Subject: Tail-first training aircraft for our courses

We run fixed-wing drone courses at eleven colleges. Our students fly conventional models, and next year we want to teach them how a tail-first aircraft handles. Please design us a small electric canard UAV with a pusher propeller, wheels and a forward-looking camera in the nose. We need 40 a year.

It should cruise at about 20 m/s, stall no faster than 16 m/s and stay up for eight minutes. Students will pull too hard, so it must mush rather than drop a wing. Allow for a load factor of three, in the air and at touchdown. We fly from smooth paved strips, often damp with dew. Landing gear gets broken, and we must be able to change it in the classroom with hand tools.

For our racks and cars, the span must stay under 1.35 m, and nothing may be longer than 900 mm once it is taken apart. Take-off mass must stay under 2.1 kg.

It has to take equipment that we already own:
- four-cell 14.8 V, 2,200 mAh packs, 105 x 34 x 33 mm, with XT60 plugs; please draw no more than 600 W
- flight controllers 36 mm square, with 4 mm holes on a 30.5 mm square
- 19 mm cameras with M12 lenses; camera and video transmitter together are a 30 g payload

An instructor must be able to make the motor and controls dead from outside, and see at a glance that they are.

We can pay up to €2,500 an aircraft, and no more than €5,000 for tooling. We understand that you have machining, sheet-metal work, several kinds of 3D printing, woodwork and painting in house, and regular suppliers for mouldings, castings, laminates, springs, circuit boards and model parts.

**Design reasoning**

Stations are in millimetres: x aft from the lens, y to starboard, z up from the fuselage axis.

**What the aircraft must carry**

1. **Loads.** I budget 1,650 g, but paint, glue and leads could bring it to 1,900 g, so I size the structure for that. Three times the weight is 3 x 9.81 x 1.9 = 56 N. Full throttle is taken as 24 N of thrust. With the balance point estimated at x 473 and the axles at x 108.5 and 703, the nose wheel carries 230 / 594.5 = 39% of the weight. At touchdown on all three that is 22 N on the nose wheel and 17 N on each main wheel.

**Stalling gently, within the rack**

2. **Wing.** The chord falls from 229 on the centre line to 120 at y 520, where the winglets begin. That gives 0.18 m², and the canards add 0.038 m². At 16 m/s and 1.9 kg the lift coefficient is 18.6 / (157 x 0.22) = 0.54, which is modest. A wing at the 1.35 m limit would fly slower, but (1.35 / 1.205)² means 25% more skin to print and pay for.

3. **Canards.** They are set 3 degrees nose up, so that they stall before the wing and the nose drops by itself. I estimate that this happens at 14 m/s, with the wing at 89% of its lift. The neutral point is estimated at x 497, which is 24 behind the balance point.

4. **Fins.** Rudders would need two more servos. I leave them out: ailerons turn the aircraft in flight, and the nose wheel steers it on the ground. The fixed fins stand at y 212, and the lower ones also carry the main wheels.

**An airframe without moulds**

5. **Process.** The airframe has 26 different nylon shapes. €5,000 spread over them is €192 each, which buys no injection mould, and laminated shells would need moulds too. Sintered PA12 needs none, and prints ribs, sleeves and bosses in one piece with the skin. Fuselage skins are 1.1 thick and wing skins 0.9. Seams at y 212 and 520 keep the longest wing panel to 308 of span.

6. **Spars.** One straight tube across both wings at x 499, where the root is thickest, would come out of the swept leading edge at y = (499 - 433) / 0.354 = 186. So each wing has its own 10 x 8 carbon tube and 4 mm rod, swept 16 degrees, and a nylon joiner links them in the fuselage. Half of 56 N at 240 from the centre line is 6.7 N m. That puts 116 MPa in the tube and about 10 MPa in the joiner's main beam, even without its keel.

**A propeller close to the ground**

7. **Propeller.** A 10.5 x 8 inch propeller clears the ground by 10 at rest and by 6 at a lift-off angle of 7.5 degrees. An 11 inch one would have no clearance left at that angle. Even this one would strike at about 13 degrees nose up. That is beyond the stall, but a hard pull can overshoot or a landing bounce, and a broken blade can hit someone. So each lower fin has a skid, 4 thick and printed in one piece with it, that ends 8 behind the middle of the propeller. It clears the ground by 2.5 at lift-off and touches at 10 degrees, with the propeller still 3 clear. Beyond that the aircraft tips about its skids, which lifts the propeller. The nose wheel is off the ground then, so each skid may take half of 56 N. These 28 N, 33 behind the fin, give about 6 MPa at its root. At 20 m/s a pitch of 203 asks for at least 5,900 rpm, well within the motor's range.

8. **Motor.** A 3115 outrunner of 750 rpm/V drives it directly, with no reducer. Full throttle needs an estimated 0.43 N m, against 0.5 rated for half a minute and 0.6 peak; holding it longer must be checked against the motor's continuous rating. On a full pack that would draw 35 A, and 35 x 16.8 = 588 W leaves 12 W for boards and servos; four stalled servos alone would take 16 W. So the flight controller is set to cap the throttle, on a full pack, where the motor draws 33 A. This costs a little thrust at take-off. The motor's own two bearings carry the propeller. Thrust goes through a phenolic firewall into the tail frame. The M6 stud is left-handed, so that drag tightens the spinner nut.

**Four controls, one servo**

9. **Servos.** One 13 g metal-gear type with 0.18 N m at stall serves every control, which keeps price and spares down. I allow a third of stall for continuous work. The table gives the values at neutral; toward the ends of travel each linkage gives more. The air loads assume 30 m/s and a hinge coefficient of 0.3. For the steering, 7.2 N on the nose wheel with a grip of 0.7 acts at a trail of 7.8.

| Control | Needs | Continuous | Peak |
|---|---|---|---|
| Both elevators | 0.037 N m | 0.10 | 0.29 |
| One aileron | 0.063 N m | 0.08 | 0.25 |
| Steering, rolling | 0.04 N m | 0.10 | 0.31 |

Each servo pushes an M2 rod with a ball link at both ends. The elevators share a 3 mm steel shaft in nylon bores. Each aileron turns on a 2 mm carbon rod.

**Wheels that students break**

10. **Nose leg.** It is a 5 mm spring-tempered stainless rod, which also stands the dew. It leans about 23 degrees when the aircraft is parked, so 22 N gives 8.6 N across it. At the lower bearing, 138 up, that is 97 MPa. The 3.4 mm spigot, which brazing softens, sees about 85 MPa.

11. **Main legs.** These are braced 2 mm spring wire. With the nose wheel still up, each wheel may take 28 N. This acts 7.5 outboard of the leg and gives 267 MPa, against a yield over 1,100. Each leg is glued into its lower fin, and the fin comes off with four M2 screws. Such short legs have almost no stroke, so a firm landing can exceed a load factor of three. This stays open: they must become longer and softer, since softer ones alone would use up the propeller's clearance, for a sink rate to be agreed with you.

**Making it dead from outside**

12. **Arming key.** A switch in the throttle signal alone would leave the servos live. So the pack's plus lead runs through an XT60 key in the starboard side. With the red key out, everything is dead, and its absence shows. A separate switch breaks the throttle signal.

13. **Pack and boards.** They share one plywood tray, 206 x 60, which goes in through a belly opening of 225 x 68. The pack can slide in its straps to trim the balance.

14. **Leads.** Each aileron lead runs in a 10 mm tube to a plug at the wing root, with a loop of slack behind its servo. The camera's lead passes through a hole in the gear block, below both nose linkages. Three motor leads pass through one air hole in the firewall. Two scoops and a ramp in the hatch take in cooling air, which leaves ahead of the propeller's hub and through slots under the cowl.

**How the pieces are made**

- Shells, hatch, wings with their fin ribs and servo covers, canards, fins, control surfaces, joiner, gear block and cradle: sintered PA12. Closed pieces need powder holes, and close bores are drilled to size in jigs. Wing panels stand on their leading edge, so that bending runs along the layers.
- Bezel, propeller adapter, spinner nut and brass leg collar: turned.
- Elevator lever and steering arm: milled aluminium. Firewall: milled phenolic laminate.
- Aileron horns and controller bracket: laser-cut aluminium; the bracket is bent. Tray and foam pad: laser-cut.
- Nose fork, main legs and braces: bent stainless rod and wire. Nose leg and elevator shaft: turned, with milled flats.
- Power board: four layers of heavy copper.
- Bought: carbon, motor, propeller, servos, links, wheels, electronics, inserts and screws.

**Order of assembly**

1. Fit switch and power sockets in the centre shell.
2. Build both nose linkages on the gear block and screw it into the nose shell. Add elevator shaft, leg, canards and camera.
3. Screw the nose to the centre shell.
4. Glue the joiner into the rear shell. Fit firewall, motor and speed controller, then the cowl. Glue this tail to the centre shell.
5. Build each wing on its spars, plug in its lead, slide it home and fit one screw from below.
6. Wire the tray on the bench and screw it in through the belly. Fit pack, hatch, propeller and, last, the key.

For service, the wings come off with one screw and one plug each. The drive comes out through the tail once propeller, cowl and four screws are off and its leads are unplugged.

**Check against the brief**

- Span under 1.35 m: met, 1,205 over the winglets.
- Longest piece under 900 mm: met, 790 for the fuselage with spinner.
- Mass under 2.1 kg: 1.9 kg at most by estimate, to be weighed. My own 1,650 g budget will probably be exceeded.
- Cruise at 20 m/s, stall under 16 m/s and gentle stall: to be tested.
- Eight minutes: to be tested. 80% of 2.2 Ah at an estimated 7 A gives 15 minutes of level flight.
- 600 W: met, with the throttle capped. 33 A at 16.8 V is 554 W, which leaves 46 W; four stalled servos take 16 W and the boards, camera and radios 7 W. The 23 W left allow for an error of 4% in the current meter, which must be calibrated.
- Load factor of three: to be tested in the air, open at touchdown. In the air the sections hold: 116 MPa of some 600 in the carbon, 10 of about 45 in the nylon. At touchdown it isn't shown, for want of stroke. Nose wheel first, 56 N would bring the softened spigot to about 215 MPa, over its yield of 205, so that joint must be thickened.
- Packs, flight controller, camera and 30 g payload: met, drawn at 105 x 34 x 33, 36 square with 4 mm holes at 30.5, and 19 wide. The payload drawn is 21 g, and 9 more fit the mass limit.
- Dead from outside, and visibly so: met, seen from the starboard side.
- Gear changed with hand tools: met for the main gear, by four screws a side. Met for the nose leg too: it is released by two set screws, but the nose must come off first, by three screws, and three plugs under the hatch, which has one screw.
- Damp strips: to be tested. Legs and fork are stainless, but the ramp in the belly can take in spray. The boards need a protective lacquer, which isn't in the model yet.
- Price, tooling and 40 a year: not costed or planned. Quotes, drill jigs and shop hours must be added up before release. Sintering, a single servo type and bought carbon serve them.

Weak spots: the skids wear on the strip. One that has lost 2 leaves the propeller only about 1 clear, and its fin must then be changed. The main gear hardly springs, so landings must be gentle until its legs are changed. The heavily loaded nose wheel lifts late, at an estimated 15 m/s.

design.py (build123d, millimetres) builds the pieces and their assembly, and ends with product, the parts list, where each made piece names the folder of its shop programs. Its other words: bodies: what moves as one, the first standing still; joins: how the copies of a body hold; joints: a tree, each at 0 in the pose drawn; loops: pins that close a linkage; rolls: how it runs on the floor; cables: drawn only; order: each copy with the way it comes from, and how far; show: about six seconds of the product at work; along: threaded on before the wire is fixed; yearly: how many are made in a year; spec: the ratings, loads, sizes and flows of such a product; drives: what moves each axis; tools: tool points with their payload; balances: it walks, flies, swims or balances. Part 1 of 4:

FILE: design.py
import math
from functools import cache

from build123d import *

# Aircraft datum: x aft from the lens, y to starboard, z up from the fuselage axis. Airframe pieces have it as their origin.

# ---- Walls and fits of the sintered nylon airframe
SKIN, WING_SKIN, FRAME_T, RIB_T = 1.1, 0.9, 1.5, 1.0
BOND, SEAM, SLIP, RUN, LEAD_IN = 0.1, 0.3, 0.2, 0.3, 0.4  # glue line, gap round a cover, play of a glued and of a running rod, chamfer
DEEP_PLAY = 0.4  # close bores are drilled to size; where no drill reaches, they are printed so much over the rod
M3_CLEAR, M3_INSERT, M3_BOSS, M3_DEPTH = 3.4, 4, 8, 6  # screws go into brass heat-set inserts
M2_CLEAR, M2_INSERT, M2_BOSS, M2_DEPTH = 2.4, 3, 7, 4.5
POWDER_HOLE, BORE_VENT = 5, 2  # let the loose powder out of a hollow piece, and powder and glue out of the end of a bore

# ---- Fuselage: a body of revolution, rows of (x, radius)
HULL = [(3, 16), (100, 37.5), (180, 50.5), (270, 59), (370, 62.5), (480, 58.5), (580, 49.5), (680, 35), (761.5, 17)]
NOSE_X, TAIL_X = HULL[0][0], HULL[-1][0]
NOSE_SEAM, REAR_SEAM, COWL_SEAM = 225, 486, 695  # lap joints between the shells
LAP, LAP_T, KEY_W, FRAME_DEPTH = 10, 1, 6, 6
# Flush screws, square to the skin, hold nose and cowl on their laps: degrees round from the top, thread, the pad under the head (width, thickness)
NOSE_LAP = dict(seam=NOSE_SEAM, toward=-1, angles=(0, 155, 205), d=3, pad=(9, 3.5), insert=(M3_INSERT, M3_DEPTH))
COWL_LAP = dict(seam=COWL_SEAM, toward=1, angles=(0, 180), d=2, pad=(7, 2.5), insert=(M2_INSERT, M2_DEPTH))
LAP_SCREW, LAP_PAD_L, LAP_CHEEK, SUNK_HEAD = 5.5, 9, 1.5, 2.24  # from the seam; an ISO 10642 head is so many threads across
COWL_END = 759.5  # 3 ahead of the propeller's hub
NOSE_FRAME, CENTRE_FRAME, REAR_FRAMES, TRAY_FRAMES = 62, 316, (545, 640), (256, 377, 450)
SCOOP_ANGLE, SCOOP_OFFSET = 22, 18.5  # the axis of each air scoop: above the horizontal, off the fuselage axis
SCOOP = [(600, 32.5), (640, 25.5), (688, 12)]
HATCH_X, HATCH_W, HATCH_R, HATCH_LEDGE, HATCH_RIM, HATCH_END_GAP = (243, 474), 74, 12, 3, 3, 0.8  # in the belly
HATCH_SCREW_X, HATCH_SCREW_Z, HATCH_SEAT_Z, HATCH_TONGUE_W, HATCH_RIBS = 465, -57.2, -54.6, 14, (305, 355, 410)
INLET_X, INLET_W, INLET_DEPTH = (262, 288), 20, 5  # a ramp sunk in the hatch airs the pack and the electronics
SWITCH_X, SWITCH_Y, SWITCH_WELL, SWITCH_PANEL, SWITCH_THREAD = 417, 53.5, 16, 2, 7  # arming switch, sunk in the starboard side
KEY_X, KEY_Y, KEY_WELL = 290, 46.5, (31, 13)  # the arming key's socket, in a well in the starboard side
PACK_PANEL, PACK_LEAN, PACK_SHELF = (350, 47, -6), 35, (33, 6.5, 16)  # the pack's socket faces the hatch from a shelf on the wall
USB_WAY, USB_WAY_Y = (13.5, 7.5), 21  # a tunnel in the starboard side leads a USB-C plug (12.35 x 6.5 at most) to the flight controller
VENT_X, VENT_L, VENT_W, VENT_PITCH = 730, 26, 5, 9  # air outlets under the cowl

# ---- Nose camera
BEZEL_D, BEZEL_SPIGOT, BEZEL_L, BEZEL_BORE, BEZEL_EDGE = 31.5, 28, 12, 20, 1
BEZEL_SCREW_X, BEZEL_SCREW_R, BEZEL_SCREW_HEAD = 7.5, 16.5, 4.5  # one countersunk M2 under the chin holds and clocks the camera
WINDOW_D, WINDOW_T, WINDOW_X = 24, 1.5, 2
CAMERA_W, CAMERA_X, CAMERA_L, CAMERA_PIVOT, LENS_D, LENS_X = 19, 17, 12, 22, 14, 5  # 19 mm micro camera with an M12 lens
CRADLE_T, CRADLE_ARM, CRADLE_D = 1.5, 9, 27

# ---- Lifting surfaces: leading edge and chord on the centre line, their change a millimetre of span, thickness, height
WING = dict(x=433, sweep=0.354, chord=229, taper=0.21, thick=0.11, z=-22)
CANARD = dict(x=55, sweep=0.06, chord=122, taper=0.23, thick=0.12, z=1)
CANARD_INCIDENCE = 3  # nose up about the elevators' hinge, so that the canards stall before the wing
TRAILING_EDGE = 0.9  # blunt
ROOT_Y, CANARD_TIP, FIN_Y, WINGLET_Y = 15, 191, 212, 520  # the wing has seams at the fin and at the winglet
WINGLET_R, WINGLET_ANGLE = 87, 67
# share of the arc, leading edge, trailing edge, thickness
WINGLET = [(0.2, 624.5, 739.5, 0.105), (0.4, 634.5, 743.5, 0.1), (0.6, 647.5, 746.5, 0.09), (0.8, 662.5, 748.5, 0.085), (1, 679, 749.5, 0.08)]
FIN_X, FIN_EDGE, UPPER_FIN, LOWER_FIN = 736, 1.4, 83, 87  # trailing edge and its width; heights from the chord plane
FIN_ROOT, FIN_TIP = (80, 7.2), (45, 5.4)  # chord, thickness

# ---- Wing structure
SPAR_SWEEP = 16  # spars, tongue and servo lead run parallel
MAIN_SPAR_X, MAIN_SPAR_D, MAIN_SPAR_BORE, MAIN_SPAR_Y = 499, 10, 8, (3, 430)
REAR_SPAR_X, REAR_SPAR_D, REAR_SPAR_Y = 588, 4, (3, 220)
LEAD_X, LEAD_HOLE, LEAD_WALL, LEAD_END = 534, 10, 0.8, 251  # a straight tube takes the servo's lead and plug from the bay to the root
ROOT_SOCKET_Y, ROOT_BOSS, ROOT_MOUTH, ROOT_MOUTH_END = 44.5, 11.5, 12.5, 57  # the lead's socket in the fuselage, and its room in the wing
TONGUE_X, TONGUE_W, TONGUE_H, TONGUE_Y, ROOT_SCREW_Y, DRIVER_HOLE = 548, 12, 7, (22, 56), 29, 6.5
INNER_RIBS, OUTER_RIBS, RIB_BORDER = (85, 125, 165), (242, 320, 372, 425, 472), 3
INNER_DEEP, OUTER_DEEP, CANARD_DRILLED = (90, 160), 325, (30, 100)  # in y: where the drills for the spars end
RIB_WINDOWS = [(0.06, 0.19), (0.35, 0.51), (0.54, 0.66)]  # shares of the chord
ROOT_RIB, END_RIB, SLEEVE, COLLAR_L, FIN_RIB_W, FIN_RIB_SOLID, LAP_SKIN = 1.4, 1.5, 1.1, 4, 20, 630, 1.5
PIN_D, PIN_L, WINGLET_PINS, CANARD_PIN = 3, 36, (650, 688), (108, 40)  # carbon locating pins
WINGLET_POWDER = 634, 672
FIN_PIN_X, FIN_ROD_X, FIN_ROD_Z, FIN_FLOOR, FIN_POWDER_X, FIN_POWDER = 670, 698, (-36, 44), 7, (684, 709), (9, 3.4)
# The lower fin's foot is screwed to a flat under the wing: its origin (x, below the chord plane), its slope, and its sizes from there
FOOT_ORIGIN, FOOT_SLOPE, FOOT_X, FOOT_W, FOOT_T, FOOT_SCREW_X, FOOT_SCREW_Y, FOOT_INSERT = (660, 4.8), 6, (-32, 29), 22, 2.5, (-26, 4), 6.8, 2.6
CANARD_SPAR_X, CANARD_SPAR_D, CANARD_SPAR_BORE, CANARD_SPAR_L, CANARD_POWDER = 88, 5, 3, 300, (74, 99)
JOINER_BEAMS, JOINER_RAIL, JOINER_DECK, JOINER_WEB = ((14, 18), (8, 9)), 14, 3, 11  # main and rear beam (width, height), rails
KEEL_W, JOINER_ROOM, SEAT_T, SEAT_Y, SEAT_WAY = 74, 0.4, 3, (38, 32), 44  # the joiner's keel, its room to the skin, its seats in the shell
ARCH_GAP = 14  # the rear frames leave the joiner its way in
REST_X, REST_W, REST_WALL, REST_SLOT = 604, 12, 2, 6  # a slotted post steadies the tip of the speed controller's bracket

# ---- Control surfaces: where the hinge line starts, its sweep and length, and the gap at each end
ELEVATOR = dict(plan=CANARD, x=128, y=54, sweep=0, length=124, gap=0.8)
AILERON = dict(plan=WING, x=652, y=240, sweep=11, length=268, gap=1.2)
HINGE_GAP, HINGE_D, HINGE_BEARING, KNUCKLE_W, HINGE_ROD = 0.5, 2, 6, 6, (-6, 284)
HINGE_PLAY, HINGE_FUNNEL = 0.1, 0.7  # the running bores are drilled to size; the lead-in that catches the rod
ELEVATOR_PIN, JOINER_D, JOINER_KEY, FLAT_DEPTH, FLAT_L = (118, 136), 3, 24, 0.5, 6
AILERON_POWDER, ELEVATOR_POWDER = ((14, 8, 4.4), (11, 8, 2.8)), (11, 10, 4.2)  # slots in the end ribs: behind the hinge, length, height
ELEVATOR_RANGE, AILERON_RANGE, STEERING_RANGE = (-15, 20), (-20, 12), (-25, 25)  # trailing edge down is positive

# ---- Servos (13 g micro size, 21-tooth spline) and linkages
SERVO_L, SERVO_W, SERVO_EARS, SERVO_EAR_T, SERVO_HOLES, SERVO_HOLE = 22.8, 12.2, 32.3, 2.5, 27.8, 2
SERVO_UP, SERVO_DOWN, SERVO_END, SERVO_BOSS, SERVO_BOSS_H = 6.8, 15.9, 6.1, 11.6, 4
SERVO_SPLINE, SERVO_TEETH, SERVO_TOP, SERVO_ARM_T, SERVO_ARM_HOLES, SERVO_LEAD_Z, SERVO_SEAMS = 4.8, 21, 15, 1.5, (8, 11, 14), -11.9, (3.6, -10.2)
SERVO_PLAY, SERVO_PILOT, SERVO_PLATE, SERVO_TORQUE, SERVO_SPEED = 0.5, 1.6, 6, 0.18, 600  # a 2 mm screw's pilot and boss; stall N m, degrees a second
# Each pushrod is an M2 rod between two ball links, whose balls are bolted to the levers; half a turn of a link trims it by 0.2.
# The rod forms its own thread in the nylon links, which grip it.
PUSHROD_D, PUSHROD_HOLE, PUSHROD_GRIP = 2, 2.1, 7
BALL_D, BALL_NECK, BALL_RISE, BALL_H, LINK_EYE, LINK_W, LINK_D, LINK_L, LINK_THREAD = 4.8, 3.4, 3, 4.7, 7, 2.6, 4, 15, 9
LEVER_H, LEVER_T, LEVER_TIP, SET_SCREW, SET_SCREW_L = 7, 2, 3, 3, 4
ELEVATOR_LEVER = dict(hub=10, bore=3.1, arm=18, screw=180)
STEERING_ARM = dict(hub=12, bore=5.1, arm=24, screw=-90)
KEEPER_T, SET_SCREW_WAY = 2, 4  # the gear block holds both levers in line for their shafts; the hole for a set screw and its key
ELEVATOR_SERVO, ELEVATOR_CRANK = (200, -27, 10), 11
STEERING_SERVO, STEERING_CRANK = (42, 10), 14  # behind and beside the leg
AILERON_SERVO, AILERON_CRANK = (-44, 30), 14  # ahead of the hinge line and along it
HORN_ARM, HORN_T, HORN_TAB, HORN_TOP = 19.5, 1.5, (3.5, 16.5), 1.5
BAY_U, BAY_V, BAY_SCREW_U, BAY_SCREW, BAY_SEAT, BAY_SCREW_Z, ARM_SLOT = (-68, -30), (3, 59), (-61, -49), 5, -5.5, -7, (20, 2.7)  # servo cover
COVER_T = 1.6  # thicker than the skin, since it carries the servo's torque

# ---- Landing gear; "up" is measured along the nose leg from its axle
NOSE_AXLE, NOSE_WHEEL_D, NOSE_WHEEL_W, NOSE_TYRE_R, NOSE_AXLE_D = (108.5, -168.5), 40, 12, 4, 3
MAIN_AXLE, MAIN_WHEEL_D, MAIN_WHEEL_W, MAIN_TYRE_R, MAIN_WHEEL_OUT = (703, -132), 32, 9, 3, 7.5
WHEEL_PLAY, WHEEL_RECESS = 0.15, (7.5, 2)
LEG_D, LEG_RAKE, LEG_CHAMFER = 5, 19, 0.4
FORK_HALF, FORK_CROWN, FORK_BEND, FORK_TOE, FORK_CHAMFER = 9.5, 35.5, 5, 4, 1
LEG_SPIGOT, FORK_SOCKET, FORK_EYE = 3.4, 3.5, 2.98  # the leg is brazed into the crown; the eyes take an undersize dowel reamer
BEARING_UP, BEARING_D, COLLAR_UP, COLLAR_D, COLLAR_H, END_PLAY = (138, 185), 11, 146, 12, 6, 0.2
GEAR_FRAME_X, GEAR_FRAME_DEPTH, GEAR_PLATE_R, GEAR_PLATE_T, GEAR_PLATE_TOP, GEAR_WEB, GEAR_GUSSET = 143, 11, 40, 4, -3, 9, 31
GEAR_SCREWS = [(side * y, z) for y, z in ((35, -9), (21, -29)) for side in (1, -1)]
GEAR_LEAD_WAY = (-21, -16)  # a hole in the base plate passes the camera's plug and keeps its lead under both linkages
# ribs behind the screws' bosses; the servos' deck and wall
GEAR_RIB_L, GEAR_RIB_T, DECK_T, DECK_FRONT, DECK_RIM, DECK_WINDOW = 16, 2, 4.5, 14, 3, (30, 22)
WIRE_D, WIRE_BEND, WIRE_TOP, AXLE_L = 2, 4, -81, 13  # spring wire
# A main wheel runs between a washer that is soldered to the axle and a lock nut on an M2 thread, cut with a die
AXLE_THREAD, RETAINER, RETAINER_PLAY = 4, (5, 2.2, 0.3), 0.2
BRACE_X, BRACE_TOP, BRACE_KNEE, BRACE_FOOT = 722, -90, -111, (3, 10)  # the foot lies along the leg for its solder
# A skid on each lower fin touches at 10 degrees nose up, before the propeller: its outline in (x, z) starts inside the fin
SKID_T, SKID = 4, [(720, -80), (720, -102), (763, -137.7), (775, -135.6), (775, -131)]

# ---- Drive: a 3115 outrunner with four M3 on a 19 cross, and four M2.5 round a 5 pilot on its bell
FIREWALL_X, FIREWALL_T, FIREWALL_D, FIREWALL_SCREWS, FIREWALL_BORE, FIREWALL_AIR = 705, 3, 54, 22.5, 9, (15, 11)
TAIL_PLATE_T, TAIL_PLATE_BORE = 2, 39
MOTOR_D, MOTOR_H, MOTOR_BASE, MOTOR_BASE_T, MOTOR_STATOR, MOTOR_STACK = 37.3, 30, 32.1, 4, 31, 15
MOTOR_CROSS, MOTOR_SEAT, MOTOR_SEAT_H, MOTOR_PILOT, MOTOR_PILOT_L = 19, 21, 2, 5, 4
ADAPTER_D, ADAPTER_FLANGE, ADAPTER_FLANGE_T, ADAPTER_FOOT_T, ADAPTER_BORE = 9, 22, 3, 2, (5.02, 6)
ADAPTER_SCREW, ADAPTER_SCREWS, ADAPTER_CLEAR, ADAPTER_ACCESS = 2.5, 7.5, 2.7, 4.8  # thread, its radius, holes in foot and flange
# M6, left-handed so that the propeller's drag tightens the spinner nut
PROP_STUD, PROP_STUD_PITCH, PROP_THREAD_L, THREAD_RUN_OUT, EDGE = 6, 1, 7, 2, 0.4
SPINNER_TAP, SPINNER_DRILL = (6, 8.5), (5, 10.2)  # diameter, depth
SPINNER_D, SPINNER_L, SPINNER_RIM, SPINNER_NOSE = 29, 18, 2, 9
TOMMY_D, TOMMY_AT = 3, 14
PROP_X, PROP_HUB_D, PROP_HUB_L, PROP_PITCH, PROP_ANGLE, BLADE_STEEPEST = 767, 29, 9, 203, 32, (34, 48)
PROP_R = 10.5 * 25.4 / 2
# rows of (radius, chord, leading edge ahead of the blade's axis, thickness)
BLADE = [(12, 13, 6.5, 0.4), (19, 17, 8.5, 0.3), (28, 23, 13, 0.21), (42, 29, 15.5, 0.15), (56, 33.5, 16.5, 0.12), (70, 35.5, 16.5, 0.1),
         (84, 34, 16, 0.09), (98, 29.5, 14.3, 0.09), (112, 23.5, 12, 0.09), (124, 17.5, 9, 0.09), (PROP_R, 11.5, 5.8, 0.1)]

# ---- Tray and electronics
TRAY_Z, TRAY_T, TRAY_W, TRAY_R, TRAY_SCREW_Y, TRAY_END, BEAM_H, POST_W = 8, 3, 60, 4, 24, 6, 6, 4
BATTERY, BATTERY_X, PAD_T, PAD_L = (105, 34, 33), 312, 2, 96  # 4S 2200 mAh pack
STRAP_PITCH, STRAP_W, STRAP_T, STRAP_SLOT = 44, 16, 1.2, (20, 3)
TRAY_WINDOW_X, TRAY_WINDOW, TRAY_LEAD_WAY, TRAY_LEAD_HOLE = 362, (22, 30), (383, 12), 8
STACK_X, STACK_PITCH, SPACER_H, NUT_H, PCB_T = 417, 30.5, 4, 2.4, 1.6  # the 30.5 flight controller pattern
DAMPER_D, DAMPER_NECK, DAMPER_H = 6.5, 4, 2  # the flight controller floats in grommets, with rubber under it, over it and in its holes
SIGNAL_PITCH, SIGNAL_PIN, SIGNAL_PLUG, SIGNAL_GRIP, FC_SOCKET, USB = 1, 0.4, (2, 5), 3, (5, 3.5), (9, 7, 3.2)  # keyed JST SH connectors; USB-C
FC_PORTS = {"radio": -7.3, "video": 0, "satellite": 7.3}  # four-pin sockets along the flight controller's front edge
BOARD, BOARD_R, BOARD_HOLE, FC_SIZE = 58, 3, 3.2, 36
XT60_PITCH, XT60_SIZE, XT60_H, XT60_BACK, XT60_GRIP, XT60_HOLE = 7.2, (8, 15.6), 15, 8, 7, 4.5
XT60_FLANGE, XT60_SCREWS, XT60_SCREW, XT60_CLEAR, PANEL_T, KEY_TAB = (11, 28, 4), 22, 2.5, 2.9, 2, (3, 9, 5)  # panel sockets; the key's pull tab
PACK_SOCKET, ESC_SOCKET = (-21, 0), (23.5, 0)  # on the power board: male for the supply, female for the speed controller
SOCKETS = {"steering": (-22, 24, 3), "elevator": (-12.5, 24, 3), "left aileron": (4, 24, 3), "right aileron": (13, 24, 3), "throttle": (22, 24, 3),
           "switch": (-4, 24, 2), "video": (-22, -24, 2), "camera": (-23.5, 17.5, 3),
           "controller": (0, 16, 10)}  # place and pins of each socket on the power board
# keyed JST PH connectors
SOCKET_PITCH, SOCKET_END, SOCKET_W, SOCKET_H, SOCKET_OFF, SOCKET_WALL, SOCKET_FLOOR, PLUG_TOP = 2, 1.95, 4.5, 6, -0.55, 0.5, 1.2, 8
SOCKET_PIN, XT60_PIN, CONTACT_GRIP = 0.5, 3.5, 0.06  # the plugs' sprung contacts are drawn into the pins
ESC_X, ESC_Z, ESC, ESC_TIES, TIE_W, TIE_T, TIE_HEAD = 610, -14, (60, 30, 11), (622, 658), 2.5, 1, (4.7, 5, 3.6)
# The speed controller lies on a bracket under the motor's screws, and leaves through the tail with the firewall
BRACKET_T, BRACKET_BEND, BRACKET_W, BRACKET_NECK, BRACKET_TAPER, BRACKET_WINDOW = 1.5, 1.5, 33, 21, 14, (50, 16)
VIDEO_AT, VIDEO_SIZE, GPS_AT, GPS_SIZE, RADIO_AT, RADIO_SIZE = (269, 0), (22, 36, 5), (312, 12), (22, 22, 3), (312, -15), (20, 13, 4)


def sin(degrees):
    return math.sin(math.radians(degrees))


def cos(degrees):
    return math.cos(math.radians(degrees))


def tan(degrees):
    return math.tan(math.radians(degrees))


# The aircraft stands nose up on its three wheels.
WHEELBASE, WHEEL_RISE = MAIN_AXLE[0] - NOSE_AXLE[0], MAIN_AXLE[1] - NOSE_AXLE[1]
PITCH = math.degrees(math.atan2(WHEEL_RISE, WHEELBASE) + math.asin((NOSE_WHEEL_D - MAIN_WHEEL_D) / 2 / math.hypot(WHEELBASE, WHEEL_RISE)))
AIRCRAFT = Pos(0, 0, NOSE_WHEEL_D / 2 + NOSE_AXLE[0] * sin(PITCH) - NOSE_AXLE[1] * cos(PITCH)) * Rot(0, PITCH, 0)
LEG = Pos(NOSE_AXLE[0], 0, NOSE_AXLE[1]) * Rot(0, LEG_RAKE, 0)  # z up the nose leg from its axle
SIDES = (1, -1)  # starboard, port
X, Y, Z = Vector(1, 0, 0), Vector(0, 1, 0), Vector(0, 0, 1)
FAR = 100  # reaches past any section
LOW = (Align.CENTER, Align.CENTER, Align.MIN)
HIGH = (Align.CENTER, Align.CENTER, Align.MAX)


# ======== Places

def place(origin, z_dir, x_dir=None):
    return Location(Plane(origin, x_dir=x_dir, z_dir=z_dir))


def spot(location, x=0.0, y=0.0, z=0.0):
    return (location * Pos(x, y, z)).position


def way(location, x=0.0, y=0.0, z=0.0):
    return spot(location, x, y, z) - spot(location)


def flip(v, side):
    return Vector(v.X, side * v.Y, v.Z)


def both(*locations):
    """The starboard places and then the port ones, for pieces that are symmetric about their own XZ plane."""
    return [place(flip(spot(at), side), flip(way(at, z=1), side), flip(way(at, x=1), side)) for side in SIDES for at in locations]


def swept(x, y, z=0.0):
    """The point at y on the line that leaves the centre line at x and runs parallel to the spars."""
    return Vector(x + y * tan(SPAR_SWEEP), y, WING["z"] + z)


def hinge(flap):
    """On a hinge line: x aft and square to it, y outboard along it."""
    return Pos(flap["x"], flap["y"], flap["plan"]["z"]) * Rot(0, 0, -flap["sweep"])


def on_skin(x, angle):
    """On the fuselage's skin, so many degrees round from the top: z out of it, x aft along it."""
    slope = hull_r(x + 0.5) - hull_r(x - 0.5)
    return Rot(-angle, 0, 0) * place((x, 0, hull_r(x)), (-slope, 0, 1), (1, 0, slope))


def lap_screws(lap):
    return [on_skin(lap["seam"] + lap["toward"] * LAP_SCREW, angle) for angle in lap["angles"]]


def lap_inserts(lap):
    return [at * Pos(0, 0, -lap["pad"][1]) for at in lap_screws(lap)]


# ======== Plain features

def block(x0, x1, y0, y1, z0, z1):
    return Solid.make_box(abs(x1 - x0), abs(y1 - y0), abs(z1 - z0), Plane((min(x0, x1), min(y0, y1), min(z0, z1))))


def rod(d, a, b):
    a, b = Vector(a), Vector(b)
    return Solid.make_cylinder(d / 2, (b - a).length, Plane(a, z_dir=b - a))


def turned(points, axis=Axis.Z):
    """A solid of revolution from an outline in the XZ plane."""
    return Solid.revolve(Face(Wire.make_polygon([(x, 0, z) for x, z in points])), 360, axis)


def bore(d, mouth, end, lead=LEAD_IN):
    """A hole with a lead-in chamfer at its mouth."""
    mouth, end = Vector(mouth), Vector(end)
    deep = (end - mouth).length
    return turned([(0, -0.2), (d / 2 + lead + 0.2, -0.2), (d / 2, lead), (d / 2, deep), (0, deep)]).moved(place(mouth, end - mouth))


def insert_hole(at, d, deep):
    return rod(d, spot(at, z=0.2), spot(at, z=-deep))


def prism(corners, along):
    return Solid.extrude(Face(Wire.make_polygon(corners)), along)


def beam(x, width, y0, y1, height=FAR, z=0.0):
    """A bar or web parallel to the spars."""
    half = X * (width / 2 / cos(SPAR_SWEEP))
    a, b = swept(x, y0, z - height / 2), swept(x, y1, z - height / 2)
    return prism([a - half, a + half, b + half, b - half], Z * height)


def bent_wire(d, corners, radius):
    with BuildPart() as wire:
        with BuildLine() as path:
            FilletPolyline(*[(x, 0, z) for x, z in corners], radius=radius)
        start = Vector(corners[0][0], 0, corners[0][1])
        with BuildSketch(Plane(start, x_dir=Y, z_dir=Vector(corners[1][0], 0, corners[1][1]) - start)):
            Circle(d / 2)
        sweep(path=path.wire())
    return wire.part


def port(piece):
    """The port twin of a starboard piece."""
    with BuildPart() as twin:
        add(piece)
        mirror(about=Plane.XZ, mode=Mode.REPLACE)
    return twin.part


# ======== The outer shapes


@cache
def meridian():
    """Points and outward normals along the fuselage's outline."""
    line = Edge.make_spline([(x, 0, r) for x, r in HULL])
    return [(line.position_at(k / 400), line.tangent_at(k / 400).cross(Vector(0, 1, 0))) for k in range(401)]


def hull_r(x, inset=0.0):
    """The fuselage's radius at x, so far under the skin's outside."""
    points = [p - n * inset for p, n in meridian()]
    k = min(max(sum(p.X < x for p in points), 1), len(points) - 1)
    a, b = points[k - 1], points[k]
    return a.Z + (b.Z - a.Z) * (x - a.X) / (b.X - a.X)


def spindle(rows):
    """A solid of revolution about x through rows of (x, radius)."""
    line = Edge.make_spline([(x, 0, r) for x, r in rows])
    corners = [line @ 1, (rows[-1][0], 0, 0), (rows[0][0], 0, 0), line @ 0]
    return Solid.revolve(Face(Wire([line, *(Edge.make_line(a, b) for a, b in zip(corners, corners[1:]))])), 360, Axis.X)


@cache
def hull(x0, x1, inset=0.0):
    """The fuselage's body between two stations."""
    steps = max(round((x1 - x0) / 22), 3)
    return spindle([(x := x0 + (x1 - x0) * k / steps, hull_r(x, inset)) for k in range(steps + 1)])


def half_thick(s, chord, thick, edge=TRAILING_EDGE):
    """Half the thickness of a symmetric NACA four-digit section at the share s of its chord."""
    return 5 * thick * chord * (0.2969 * math.sqrt(s) - 0.126 * s - 0.3516 * s**2 + 0.2843 * s**3 - 0.1036 * s**4) + edge / 2 * s


def curve(points):
    return Edge.make_spline(points, parameters=list(range(len(points))))


def foil(lead, chord, thick, wall=0.0, edge=TRAILING_EDGE):
    """A wing section in the XZ plane; with a wall, the room inside it."""
    if not wall:
        shares = [(k / 10) ** 2 for k in range(11)]
        rise, fall = 0.14845 * thick * chord, half_thick(1, chord, thick, edge) - half_thick(0.998, chord, thick, edge)
        top, low = (Edge.make_spline([(lead + s * chord, 0, side * half_thick(s, chord, thick, edge)) for s in shares],
                                     [(0, 0, side * rise), (0.2 * chord, 0, side * 100 * fall)],
                                     parameters=list(range(11)), scale=False) for side in (1, -1))
        return Wire([top, Edge.make_line(top @ 1, low @ 1), low])

    def inner(s):
        slope = (half_thick(s + 0.001, chord, thick, edge) - half_thick(s - 0.001, chord, thick, edge)) / (0.002 * chord)
        return half_thick(s, chord, thick, edge) - wall * math.hypot(1, slope)

    first, last = (wall + 1.6) / chord, max(k / 500 for k in range(150, 500) if inner(k / 500) > 0.5)
    shares = [(math.sqrt(first) + (math.sqrt(last) - math.sqrt(first)) * k / 10) ** 2 for k in range(11)]
    top, low = (curve([(lead + s * chord, 0, side * inner(s)) for s in shares[::side]]) for side in (1, -1))
    return Wire([top, Edge.make_line(top @ 1, low @ 0), low, Edge.make_line(low @ 1, top @ 0)])


def station(plan, y):
    """Leading edge, chord and thickness of a lifting surface at y."""
    return plan["x"] + plan["sweep"] * y, plan["chord"] - plan["taper"] * y, plan["thick"]


def depth(plan, x, y):
    """Half the thickness of a lifting surface at x, y."""
    lead, chord, thick = station(plan, y)
    return half_thick(min((x - lead) / chord, 1), chord, thick)


@cache
def _panel(plan, y0, y1, wall):
    plan = dict(plan)
    return Solid.make_loft([foil(*station(plan, y), wall).moved(Pos(0, y, plan["z"])) for y in (y0, y1)], ruled=True)


def panel(plan, y0, y1, wall=0.0):
    """A starboard stretch of wing or canard; with a wall, the room inside it."""
    return _panel(tuple(plan.items()), y0, y1, wall)


def winglet_body(wall=0.0):
    lead, chord, thick = station(WING, WINGLET_Y)
    rows = [(0, lead, lead + chord, thick), *WINGLET]
    bend = Pos(0, WINGLET_Y, WING["z"] + WINGLET_R)
    return Solid.make_loft([foil(a, b - a, t, wall).moved(bend * Rot(WINGLET_ANGLE * share - (wall > 0) * (share == 1), 0, 0) * Pos(0, 0, -WINGLET_R))
                            for share, a, b, t in rows])


def fin_body(height, h0, h1, wall=0.0):
    """A fin of that height (negative: downward), between two shares of it."""
    sections = []
    for share in (h0, h1):
        chord, width = (a + (b - a) * share for a, b in zip(FIN_ROOT, FIN_TIP))
        sections.append(foil(FIN_X - chord, chord, width / chord, wall, FIN_EDGE).moved(Pos(0, 0, WING["z"] + height * share) * Rot(90, 0, 0)))
    return Solid.make_loft(sections, ruled=True)


def scoop_body(side, inset=0.0):
    return spindle([(x, r - inset) for x, r in SCOOP]).moved(Rot(side * (SCOOP_ANGLE + 90), 0, 0) * Pos(0, 0, -SCOOP_OFFSET))


def blade_body():
    """One propeller blade along z, for a propeller whose axis is x."""
    sections = []
    for r, chord, lead, thick in BLADE:
        angle = min(math.degrees(math.atan(PROP_PITCH / (2 * math.pi * r))), BLADE_STEEPEST[r > 0.7 * PROP_HUB_D])
        sections.append(foil(-lead, chord, thick, edge=0.5).moved(Pos(0, 0, r) * Rot(0, 0, angle - 90) * Rot(90, 0, 0)))
    return Solid.make_loft(sections)


def flap_depth(flap, u, v):
    """Half the thickness of the section, u behind a hinge line and v along it."""
    at = spot(hinge(flap), u, v)
    return depth(flap["plan"], at.X, at.Y)


def flap_body(flap, v0, v1, wall=0.0):
    """A control surface with its round nose, about its hinge; with a wall, the room inside it."""
    plan, sections = flap["plan"], []
    for v in (v0, v1):
        at = spot(hinge(flap), 0, v)
        tail = (sum(station(plan, at.Y)[:2]) - at.X) / (cos(flap["sweep"]) + (plan["sweep"] - plan["taper"]) * sin(flap["sweep"]))
        if wall:
            tail = max(tail * k / 100 for k in range(100) if flap_depth(flap, tail * k / 100, v) > wall + 0.5)
        top, low = (curve([(tail * k / 4, v, side * (flap_depth(flap, tail * k / 4, v) - wall)) for k in range(5)]) for side in SIDES)
        nose = Edge.make_three_point_arc(top @ 0, (wall - flap_depth(flap, 0, v), v, 0), low @ 0)
        sections.append(Wire([top, Edge.make_line(top @ 1, low @ 1), low, nose]))
    return Solid.make_loft(sections, ruled=True)


def cove(flap, v0, v1):
    """The room that a control surface takes out of its wing, with blunt lips."""
    sections = []
    for v in (v0, v1):
        r = flap_depth(flap, 0, v) + HINGE_GAP
        lip = r - HINGE_GAP - 0.6
        u = -math.sqrt(r * r - lip * lip)
        corners = [(u, v, lip), (u, v, 12), (FAR, v, 12), (FAR, v, -12), (u, v, -12), (u, v, -lip)]
        sections.append(Wire([*(Edge.make_line(a, b) for a, b in zip(corners, corners[1:])),
                              Edge.make_three_point_arc(corners[-1], (-r, v, 0), corners[0])]))
    return Solid.make_loft(sections, ruled=True).moved(hinge(flap))


def cove_wall(flap):
    """The rear web and end ribs that close a wing round its control surface."""
    wall, end = HINGE_GAP + RIB_T, flap["gap"] + RIB_T
    v0, v1 = -end, flap["length"] + end
    corners = [(-flap_depth(flap, 0, v0) - wall, v0), (FAR, v0), (FAR, v1), (-flap_depth(flap, 0, v1) - wall, v1)]
    return prism([(u, v, -FAR / 2) for u, v in corners], Z * FAR).moved(hinge(flap))


# ======== Places that several pieces share

ARM_UP = BEARING_UP[1] + END_PLAY + LEVER_H  # the top face of the steering arm
COLLAR_MID = COLLAR_UP + (END_PLAY + COLLAR_H) / 2
SERVO_MID = SERVO_END - SERVO_L / 2
SERVO_SCREWS = [(SERVO_MID + side * SERVO_HOLES / 2, 0) for side in SIDES]
AILERON_HINGE, ELEVATOR_HINGE = hinge(AILERON), hinge(ELEVATOR)
HORN_V = AILERON_SERVO[1] + SERVO_TOP - HORN_T / 2
BAY_MID = sum(BAY_U) / 2
BAY_SCREWS = list(zip(BAY_SCREW_U, (BAY_V[0] + BAY_SCREW, BAY_V[1] - BAY_SCREW)))
SPAR_WAY = swept(0, 1) - swept(0, 0)
ELEVATOR_AXIS = Pos(ELEVATOR["x"], 0, CANARD["z"]) * Rot(0, CANARD_INCIDENCE, 0)  # on the centre line: x aft along the canard's chord
CANARD_SET = ELEVATOR_AXIS * Pos(-ELEVATOR["x"], 0, -CANARD["z"])  # the canards are drawn level, and set at their incidence by this
LEVER_SCREW_Y = ELEVATOR_SERVO[1] + SERVO_TOP - LEVER_H / 2
FOOT_AT = Pos(FOOT_ORIGIN[0], 0, WING["z"] - FOOT_ORIGIN[1]) * Rot(0, -FOOT_SLOPE, 0)  # in the fin's plane: z up into the wing
FOOT_SCREWS = [(x, side * FOOT_SCREW_Y) for x in FOOT_SCREW_X for side in SIDES]
ROOT_SOCKET_AT = place(swept(LEAD_X, ROOT_SOCKET_Y), SPAR_WAY, Z)
ELEVATOR_SERVO_AT = place(ELEVATOR_SERVO, Y, X)
STEERING_SERVO_AT = LEG * Pos(*STEERING_SERVO, ARM_UP - SERVO_TOP)
AILERON_SERVO_AT = AILERON_HINGE * place((*AILERON_SERVO, 0), Y, X)
ELEVATOR_LEVER_AT = ELEVATOR_AXIS * place((0, ELEVATOR_SERVO[1] + SERVO_TOP, 0), Y, Z)
STEERING_ARM_AT = LEG * Pos(0, 0, ARM_UP) * Rot(0, 0, 90)
MOTOR_AT = place((FIREWALL_X + FIREWALL_T, 0, 0), X, Y + Z)
ADAPTER_AT = MOTOR_AT * Pos(0, 0, MOTOR_H + MOTOR_SEAT_H)
ADAPTER_L = PROP_X - PROP_HUB_L / 2 - (FIREWALL_X + FIREWALL_T + MOTOR_H + MOTOR_SEAT_H)
ADAPTER_HOLES = [(ADAPTER_SCREWS * cos(a), ADAPTER_SCREWS * sin(a)) for a in range(0, 360, 90)]
TRAY_TOP = TRAY_Z + TRAY_T
BOARD_AT = Pos(STACK_X, 0, TRAY_Z - SPACER_H) * Rot(180, 0, 0)  # its parts face the hatch
STACK_HOLES = [(a * STACK_PITCH / 2, b * STACK_PITCH / 2) for a in SIDES for b in SIDES]
STRAPS = [BATTERY_X + side * STRAP_PITCH / 2 for side in (-1, 1)]
SHELF_Z = ESC_Z - BRACKET_T
BEZEL_SCREW_AT = place((BEZEL_SCREW_X, 0, -BEZEL_SCREW_R), -Z)
SWITCH_AT = place((SWITCH_X, SWITCH_Y, 0), Y, X)
FC_Z = TRAY_TOP + NUT_H + DAMPER_H
USB_Z = FC_Z + PCB_T + USB[2] / 2
# The backs of the two panel sockets: z toward the plug, y along the fuselage
KEY_AT, PACK_PANEL_AT = place((KEY_X, KEY_Y, 0), Y, Z), Pos(*PACK_PANEL) * Rot(-PACK_LEAN, 0, 0) * place((0, 0, 0), -Z, Y)
PANEL_SCREWS = [(0, side * XT60_SCREWS / 2) for side in SIDES]

# Screwed joints: each place is the mouth of a brass insert, z out of it
GEAR_INSERTS = [place((GEAR_FRAME_X, y, z), X) for y, z in GEAR_SCREWS]
TRAY_INSERTS = [place((x, side * TRAY_SCREW_Y, TRAY_TOP), -Z) for x in TRAY_FRAMES for side in SIDES]
HATCH_INSERT = place((HATCH_SCREW_X, 0, HATCH_SEAT_Z), -Z)
FIREWALL_INSERTS = [place((FIREWALL_X, FIREWALL_SCREWS * cos(a), FIREWALL_SCREWS * sin(a)), X) for a in range(45, 360, 90)]
ROOT_INSERTS = both(place(swept(TONGUE_X, ROOT_SCREW_Y, -TONGUE_H / 2), -Z, X))
BAY_INSERTS = both(*[AILERON_HINGE * place((u, v, BAY_SEAT), -Z, X) for u, v in BAY_SCREWS])
FOOT_INSERTS = both(*[Pos(0, FIN_Y, 0) * FOOT_AT * place((x, y, FOOT_INSERT), -Z, X) for x, y in FOOT_SCREWS])


# ======== Fuselage

def ring_frame(x, deep=FRAME_DEPTH):
    r = hull_r(x)
    return turned([(x + a, b) for a, b in ((-FRAME_T / 2, r - deep), (FRAME_T / 2, r - deep), (FRAME_T / 2, r - SKIN / 2),
                                           (-FRAME_T / 2, r - SKIN / 2))], Axis.X)


def spigot(seam, toward, play):
    """The lap that reaches into the next shell; it thickens toward the ring frame at its root."""
    outer, inner = SKIN + play, SKIN + play + LAP_T
    rows = [(-2 * FRAME_T, SKIN / 2), (0, SKIN / 2), (0, outer), (LAP - 1, outer), (LAP, outer + LEAD_IN / 2), (LAP, inner), (LAP / 3, inner),
            (-FRAME_T, inner + FRAME_T), (-FRAME_T, FRAME_DEPTH), (-2 * FRAME_T, FRAME_DEPTH)]
    return turned([(x := seam + toward * along, hull_r(x, inset)) for along, inset in rows], Axis.X)


def lap_pads(lap):
    """Thicken the outer shell under its screws, and key it on the spigot."""
    (w, t), seam = lap["pad"], lap["seam"]
    with BuildPart() as pads:
        with Locations(*lap_screws(lap)):
            Box(LAP_PAD_L, w, t, align=HIGH)
        add(hull(seam - 2 * LAP, seam + 2 * LAP, SKIN / 2), mode=Mode.INTERSECT)
    return pads.part


def lap_holes(lap):
    """Countersunk, so that the heads lie flush."""
    clear, head = (lap["d"] + 2 * SLIP) / 2, SUNK_HEAD * lap["d"] / 2
    hole = turned([(0, 1), (head, 1), (head, -BOND), (clear, clear - head - BOND), (clear, -LAP), (0, -LAP)])
    return [hole.moved(at) for at in lap_screws(lap)]


def lap_bosses(lap):
    """Under the spigot, for the inserts."""
    (w, t), seam, toward, half = lap["pad"], lap["seam"], lap["toward"], lap["pad"][0] / 2 + SLIP + LAP_CHEEK
    with BuildPart() as bosses:
        add([block(toward * LAP_PAD_L / 2, -toward * (LAP_SCREW + FRAME_T), -half, half, -t - lap["insert"][1] - 1, 0).moved(at)
             for at in lap_screws(lap)])
        add(hull(seam - 2 * LAP, seam + 2 * LAP, SKIN + SLIP + LAP_T / 2), mode=Mode.INTERSECT)
    return bosses.part


def lap_notches(lap):
    """The pads' ways into the spigot, and the inserts' holes."""
    (w, t), toward = lap["pad"], lap["toward"]
    return [*(block(toward * LAP, -toward * (LAP_PAD_L / 2 + SLIP), -w / 2 - SLIP, w / 2 + SLIP, -t, 1).moved(at) for at in lap_screws(lap)),
            *(insert_hole(at, *lap["insert"]) for at in lap_inserts(lap))]


def key(seam, toward, play):
    """Clocks a shell on the spigot of its neighbour."""
    a, b = seam + toward * 1.5, seam + toward * (LAP - 3)
    corners = [(x, play - KEY_W / 2, hull_r(x, inset)) for x, inset in ((a, 0.7), (b, 0.7), (b, SKIN + LAP_T), (a, SKIN + LAP_T))]
    return prism(corners, Y * (KEY_W - 2 * play))


def shell(x0, x1, outer=0.0, inner=SKIN):
    return hull(x0, x1, outer).cut(hull(x0 - 1, x1 + 1, inner))


def boss_ribs(places, toward, length, t):
    """A radial rib from each boss out to the skin, which trims it; it runs forward (-1) or aft (1) from the boss's face."""
    with BuildPart() as ribs:
        with BuildSketch(*[Plane(at, x_dir=(0, at.Y, at.Z), z_dir=(0, toward * at.Z, -toward * at.Y)) for at in places]):
            Polygon((0, 0), (FAR / 4, 0), (FAR / 4, length), (M3_BOSS, length), (0, M3_DEPTH), align=None)
        extrude(amount=t / 2, both=True)
    return ribs.part


def across(d, x, y0, y1):
    """A rod along y in the chord plane of the canards, as they are set."""
    return rod(d, spot(CANARD_SET, x, y0, CANARD["z"]), spot(CANARD_SET, x, y1, CANARD["z"]))


def set_screw_way(deep):
    """From below to the elevator lever's set screw."""
    return rod(SET_SCREW_WAY, spot(ELEVATOR_AXIS, 0, LEVER_SCREW_Y), spot(ELEVATOR_AXIS, 0, LEVER_SCREW_Y, -deep))


def make_nose_shell():
    pin_x, pin_y = CANARD_PIN
    with BuildPart() as nose:
        add(rod(2 * FAR, (NOSE_X, 0, 0), (BEZEL_L, 0, 0)))  # seat of the bezel
        add(across(CANARD_SPAR_D + SLIP + 2 * SLEEVE, CANARD_SPAR_X, -FAR, FAR))  # canard saddle
        add([across(M2_BOSS, x, side * y, side * FAR)
             for x, y in ((pin_x, pin_y - PIN_L / 2 - 2), (ELEVATOR["x"], hull_r(ELEVATOR["x"]) - 8)) for side in SIDES])
        add([rod(M3_BOSS, spot(at), spot(at, z=-M3_DEPTH - 1)) for at in GEAR_INSERTS])
        add(boss_ribs([spot(at, z=-FRAME_T / 2) for at in GEAR_INSERTS], -1, GEAR_RIB_L, GEAR_RIB_T))
        add(rod(LEG_D + 4, spot(LEG, z=FAR), spot(LEG, z=BEARING_UP[0] - 4)))  # grommet round the nose leg
        add(hull(NOSE_X, NOSE_SEAM, SKIN / 2), mode=Mode.INTERSECT)
        add([shell(NOSE_X, NOSE_SEAM), ring_frame(NOSE_FRAME), ring_frame(GEAR_FRAME_X - FRAME_T / 2, GEAR_FRAME_DEPTH), lap_pads(NOSE_LAP)])
        add(bore(BEZEL_SPIGOT + RUN, (NOSE_X, 0, 0), (BEZEL_L + 1, 0, 0)), mode=Mode.SUBTRACT)
        with Locations(BEZEL_SCREW_AT):
            CounterSinkHole(M2_CLEAR / 2, BEZEL_SCREW_HEAD / 2, M2_DEPTH, 90)
            Cylinder(BEZEL_SCREW_HEAD / 2, M2_DEPTH, align=LOW, mode=Mode.SUBTRACT)
        add([across(CANARD_SPAR_D + SLIP, CANARD_SPAR_X, -FAR, FAR), across(JOINER_D + 2 * RUN, ELEVATOR["x"], -FAR, FAR),
             *(across(PIN_D + SLIP, pin_x, side * (pin_y - PIN_L / 2), side * FAR) for side in SIDES)], mode=Mode.SUBTRACT)
        add([*(insert_hole(at, M3_INSERT, M3_DEPTH) for at in GEAR_INSERTS), *lap_holes(NOSE_LAP), set_screw_way(FAR)], mode=Mode.SUBTRACT)
        add(rod(LEG_D + 2 * RUN, spot(LEG, z=FAR), spot(LEG, z=BEARING_UP[0])), mode=Mode.SUBTRACT)
    return nose.part


def hatch_outline(grow, ends=None):
    """The hatch's plan, grown all round or by another amount at its ends, and drawn down through the belly."""
    with BuildPart() as outline:
        with BuildSketch(Plane.XY.offset(-FAR)):
            with Locations((sum(HATCH_X) / 2, 0)):
                RectangleRounded(HATCH_X[1] - HATCH_X[0] + 2 * (ends or grow), HATCH_W + 2 * grow, HATCH_R + grow)
        extrude(amount=FAR)
    return outline.part


def tray_frame(x):
    """A ring frame with the cross beam and posts that carry the tray; the middle beam is open for the leads that lie on the tray."""
    with BuildPart() as frame:
        with BuildSketch(Plane.YZ.offset(x)):
            with Locations((0, TRAY_TOP + BEAM_H / 2)):
                Rectangle(2 * FAR, BEAM_H)
            with Locations(*[(side * TRAY_SCREW_Y, TRAY_TOP + FAR / 2) for side in SIDES]):
                Rectangle(POST_W, FAR)
            if x == TRAY_FRAMES[1]:
                Rectangle(2 * TRAY_SCREW_Y - POST_W, FAR, mode=Mode.SUBTRACT)
            Circle(hull_r(x) - FRAME_DEPTH / 2, mode=Mode.INTERSECT)
        extrude(amount=FRAME_T / 2, both=True)
        add(ring_frame(x))
    return frame.part


def panel_holes(at):
    """The cut-out and screw holes for an XT60 panel socket."""
    with BuildPart() as holes:
        with BuildSketch(Plane(at).offset(XT60_BACK - 1)):
            Rectangle(XT60_SIZE[0] + 2 * RUN, XT60_SIZE[1] + 2 * RUN)
            with Locations(*PANEL_SCREWS):
                Circle(XT60_CLEAR / 2)
        extrude(amount=PANEL_T + 2)
    return holes.part


def key_well(wall):
    with BuildPart() as well:
        with BuildSketch(Plane(KEY_AT).offset(XT60_BACK + PANEL_T * (not wall))):
            RectangleRounded(KEY_WELL[1] + 2 * wall, KEY_WELL[0] + 2 * wall, TRAY_R + wall)
        extrude(amount=FAR / 4)
    return well.part


def usb_way(wall):
    with BuildPart() as tunnel:
        with BuildSketch(Plane((STACK_X, USB_WAY_Y - (not wall), USB_Z), x_dir=X, z_dir=Y)):
            RectangleRounded(USB_WAY[0] + 2 * wall, USB_WAY[1] + 2 * wall, 1.5 + wall)
        extrude(amount=FAR / 2)
    return tunnel.part


def pack_shelf():
    """The panel for the pack's socket, with a gusset at each end; the skin trims it."""
    (length, inboard, gusset), face = PACK_SHELF, XT60_BACK + PANEL_T
    with BuildPart() as shelf:
        add(block(-inboard, FAR / 4, -length / 2, length / 2, XT60_BACK, face))
        with BuildSketch(*[Plane.XZ.offset(side * (length - FRAME_T) / 2) for side in SIDES]):
            Polygon((-inboard, face), (FAR / 4, face), (FAR / 4, face + gusset), align=None)
        extrude(amount=FRAME_T / 2, both=True)
    return shelf.part.moved(PACK_PANEL_AT)

def make_centre_shell():
    ends = HATCH_X[0] - 8, HATCH_X[1] + 8
    with BuildPart() as rim:  # longerons round the hatch opening, with the ledge that the hatch lies on
        add(shell(*ends, SKIN / 2, HATCH_RIM))
        add(hatch_outline(HATCH_LEDGE + 1), mode=Mode.INTERSECT)
    with BuildPart() as recess:
        add(shell(*ends, -1, SKIN + BOND))
        add(hatch_outline(0), mode=Mode.INTERSECT)
    with BuildPart() as wells:  # the arming switch's button lies flush with the skin
        add([rod(SWITCH_WELL + 2 * SKIN, spot(SWITCH_AT, z=-SWITCH_PANEL), spot(SWITCH_AT, z=FAR / 4)), key_well(SKIN), usb_way(SKIN), pack_shelf()])
        add(hull(*ends, SKIN / 2), mode=Mode.INTERSECT)
    with BuildPart() as centre:
        add([shell(NOSE_SEAM, REAR_SEAM), spigot(NOSE_SEAM, -1, SLIP), spigot(REAR_SEAM, 1, BOND), ring_frame(CENTRE_FRAME),
             *map(tray_frame, TRAY_FRAMES)])
        add([rim.part, wells.part, lap_bosses(NOSE_LAP)])
        add([*lap_notches(NOSE_LAP), block(REAR_SEAM + 1, REAR_SEAM + LAP + 1, -KEY_W / 2, KEY_W / 2, 0, FAR)], mode=Mode.SUBTRACT)
        add([key_well(0), usb_way(0), panel_holes(KEY_AT), panel_holes(PACK_PANEL_AT)], mode=Mode.SUBTRACT)
        add([rod(M3_BOSS, spot(at), spot(at, z=-M3_DEPTH - 1)) for at in TRAY_INSERTS])
        add(recess.part, mode=Mode.SUBTRACT)
        add(hatch_outline(-HATCH_LEDGE), mode=Mode.SUBTRACT)
        lug_end = HATCH_X[1] + HATCH_LEDGE
        add([block(HATCH_SCREW_X - M3_BOSS / 2, lug_end, -M3_BOSS / 2, M3_BOSS / 2, HATCH_SEAT_Z, HATCH_SEAT_Z + M3_DEPTH),
             block(HATCH_X[1] - HATCH_LEDGE + 0.5, lug_end, -M3_BOSS / 2, M3_BOSS / 2, 2.2 - hull_r(lug_end), HATCH_SEAT_Z)])
        add([insert_hole(at, M3_INSERT, M3_DEPTH) for at in (*TRAY_INSERTS, HATCH_INSERT)], mode=Mode.SUBTRACT)
        add([rod(SWITCH_WELL, spot(SWITCH_AT), spot(SWITCH_AT, z=FAR / 4)),
             rod(SWITCH_THREAD + RUN, spot(SWITCH_AT, z=1), spot(SWITCH_AT, z=-SWITCH_PANEL - 1))], mode=Mode.SUBTRACT)
    return centre.part


def inlet_ramp(wall):
    """The air's way into the belly, or that with its walls."""
    a, b = INLET_X
    corners = [(a - wall, -FAR), (a - wall, wall - hull_r(a)), (b, wall + INLET_DEPTH - hull_r(b)), (b, -FAR)]
    return prism([(x, -INLET_W / 2 - wall, z) for x, z in corners], Y * (INLET_W + 2 * wall))


def make_hatch():
    ends, front = (HATCH_X[0] - 8, HATCH_X[1] + 8), HATCH_X[0]
    tongue = [(front + a, -HATCH_TONGUE_W / 2, -hull_r(front + a, inset)) for a, inset in
              ((5, 0.3), (16, 0.3), (16, 1.6), (9, HATCH_RIM + 2.2), (-2, HATCH_RIM + 2.2), (-2, HATCH_RIM + 1), (0, HATCH_RIM + 0.6),
               (5, HATCH_RIM + 0.6))]
    with BuildPart() as fittings:
        add([ring_frame(x, HATCH_RIM + 1) for x in HATCH_RIBS])
        add(hatch_outline(-HATCH_LEDGE - 1), mode=Mode.INTERSECT)
        add([prism(tongue, Y * HATCH_TONGUE_W), inlet_ramp(FRAME_T)])
        add(rod(M3_BOSS + 1, spot(HATCH_INSERT), spot(HATCH_INSERT, z=FAR / 4)))
        add(hull(*ends, SKIN * 0.7), mode=Mode.INTERSECT)
    with BuildPart() as hatch:
        add(shell(*ends))
        add(hatch_outline(-SEAM, -HATCH_END_GAP), mode=Mode.INTERSECT)
        add(fittings.part)
        add([inlet_ramp(0), rod(M3_CLEAR, spot(HATCH_INSERT, z=-1), spot(HATCH_INSERT, z=FAR / 4)),
             rod(DRIVER_HOLE, (HATCH_SCREW_X, 0, HATCH_SCREW_Z), (HATCH_SCREW_X, 0, -FAR))], mode=Mode.SUBTRACT)
    return hatch.part


def root_openings():
    """The ways through the starboard skin for the spars and the wing's tongue, and the seat of the servo lead's socket."""
    y0, y1 = TONGUE_Y[0] - 2, FAR
    seat = (socket_cavity(3)[0] / 2 + BOND, SOCKET_W / 2 + BOND)
    return [rod(MAIN_SPAR_D + 4 * SLIP, swept(MAIN_SPAR_X, y0), swept(MAIN_SPAR_X, y1)),
            rod(REAR_SPAR_D + 4 * SLIP, swept(REAR_SPAR_X, y0), swept(REAR_SPAR_X, y1)), beam(TONGUE_X, TONGUE_W + 2 * RUN, y0, y1, TONGUE_H + 2 * RUN),
            block(-seat[0], seat[0], -seat[1], seat[1], -1, SOCKET_H).moved(ROOT_SOCKET_AT),
            rod(ROOT_BOSS, spot(ROOT_SOCKET_AT, z=SOCKET_H - 1), spot(ROOT_SOCKET_AT, z=2 * SOCKET_H))]


def joiner_seats():
    """On the starboard skin: ledges over and under the ends of the joiner's beams, and the stop behind its main beam."""
    (main_w, main_h), (rear_w, rear_h) = JOINER_BEAMS
    shift = 1 / 2 / cos(SPAR_SWEEP)  # of a beam's middle, for each millimetre that it grows on one side
    with BuildPart() as seats:
        add(beam(MAIN_SPAR_X + SEAT_T * shift, main_w + SEAT_T, SEAT_Y[0], FAR, main_h + 2 * SEAT_T))
        add([beam(MAIN_SPAR_X - SEAT_T * shift, main_w + SEAT_T, 0, FAR, main_h + 2 * BOND),
             beam(MAIN_SPAR_X - main_w * shift, 2 * LEAD_IN, 0, FAR, main_h + 2 * BOND + 2 * LEAD_IN),
             block(REAR_SEAM, REAR_SPAR_X, 0, SEAT_WAY, WING["z"] - main_h / 2 - BOND, FAR)], mode=Mode.SUBTRACT)
        add(beam(REAR_SPAR_X + (rear_w + 1) * shift, rear_w, SEAT_Y[1], FAR, rear_h + 2 * SEAT_T))
        add([beam(REAR_SPAR_X, 3 * rear_w, 0, FAR, rear_h + 2 * BOND),
             beam(REAR_SPAR_X + shift, 2 * LEAD_IN, 0, FAR, rear_h + 2 * BOND + 2 * LEAD_IN)], mode=Mode.SUBTRACT)
        add(hull(REAR_SEAM, COWL_SEAM, SKIN / 2), mode=Mode.INTERSECT)
        add(rod(ROOT_BOSS, spot(ROOT_SOCKET_AT, z=0.5), spot(ROOT_SOCKET_AT, z=SOCKET_H - 1)))  # boss for the servo lead's socket
    return seats.part


def make_rear_shell():
    with BuildPart() as room:
        add(hull(REAR_SEAM - 1, COWL_SEAM + 1, SKIN))
        add([scoop_body(side, SKIN) for side in SIDES])
    with BuildPart() as frames:  # arches, which leave the wing joiner its way in
        add([ring_frame(x) for x in REAR_FRAMES])
        add([block(REAR_SEAM, COWL_SEAM, -FAR, FAR, WING["z"] - ARCH_GAP, WING["z"] + ARCH_GAP),
             block(SCOOP[0][0], COWL_SEAM, -FAR, FAR, -FAR, hull_r(REAR_FRAMES[1]) * 0.8)], mode=Mode.SUBTRACT)
    with BuildPart() as tail:  # carries the firewall
        add(rod(FAR, (FIREWALL_X - TAIL_PLATE_T, 0, 0), (FIREWALL_X, 0, 0)))
        add(rod(TAIL_PLATE_BORE, (COWL_SEAM, 0, 0), (TAIL_X, 0, 0)), mode=Mode.SUBTRACT)
        add([rod(M3_BOSS, spot(at), spot(at, z=-M3_DEPTH - 1)) for at in FIREWALL_INSERTS])
        add(hull(COWL_SEAM, TAIL_X, SKIN + SLIP + LAP_T / 2), mode=Mode.INTERSECT)
    with BuildPart() as rear:
        add(hull(REAR_SEAM, COWL_SEAM))
        add([scoop_body(side) for side in SIDES])
        add(room.part, mode=Mode.SUBTRACT)
        add([frames.part, key(REAR_SEAM, 1, BOND), spigot(COWL_SEAM, 1, SLIP)])
        add([tail.part, lap_bosses(COWL_LAP)])
        add([seats := joiner_seats(), seats.mirror(Plane.XZ)])
        add([*root_openings(), *(hole.mirror(Plane.XZ) for hole in root_openings())], mode=Mode.SUBTRACT)
        with BuildSketch(Plane.XY.offset(WING["z"] - TONGUE_H)):  # for the driver of the root screws
            with Locations(*[(spot(at).X, spot(at).Y) for at in ROOT_INSERTS]):
                Circle(DRIVER_HOLE / 2)
        extrude(amount=-FAR / 4, mode=Mode.SUBTRACT)
        add([*(insert_hole(at, M3_INSERT, M3_DEPTH) for at in FIREWALL_INSERTS), *lap_notches(COWL_LAP)], mode=Mode.SUBTRACT)
    return rear.part


def make_tail_cowl():
    with BuildPart() as cowl:
        add([shell(COWL_SEAM, COWL_END), lap_pads(COWL_LAP)])
        add(lap_holes(COWL_LAP), mode=Mode.SUBTRACT)
        with BuildSketch():
            with Locations(*[(VENT_X, side * VENT_PITCH / 2) for side in SIDES]):
                SlotOverall(VENT_L, VENT_W)
        extrude(amount=-FAR, mode=Mode.SUBTRACT)
    return cowl.part


JOINER_SOCKETS = (MAIN_SPAR_X, MAIN_SPAR_D), (REAR_SPAR_X, REAR_SPAR_D)
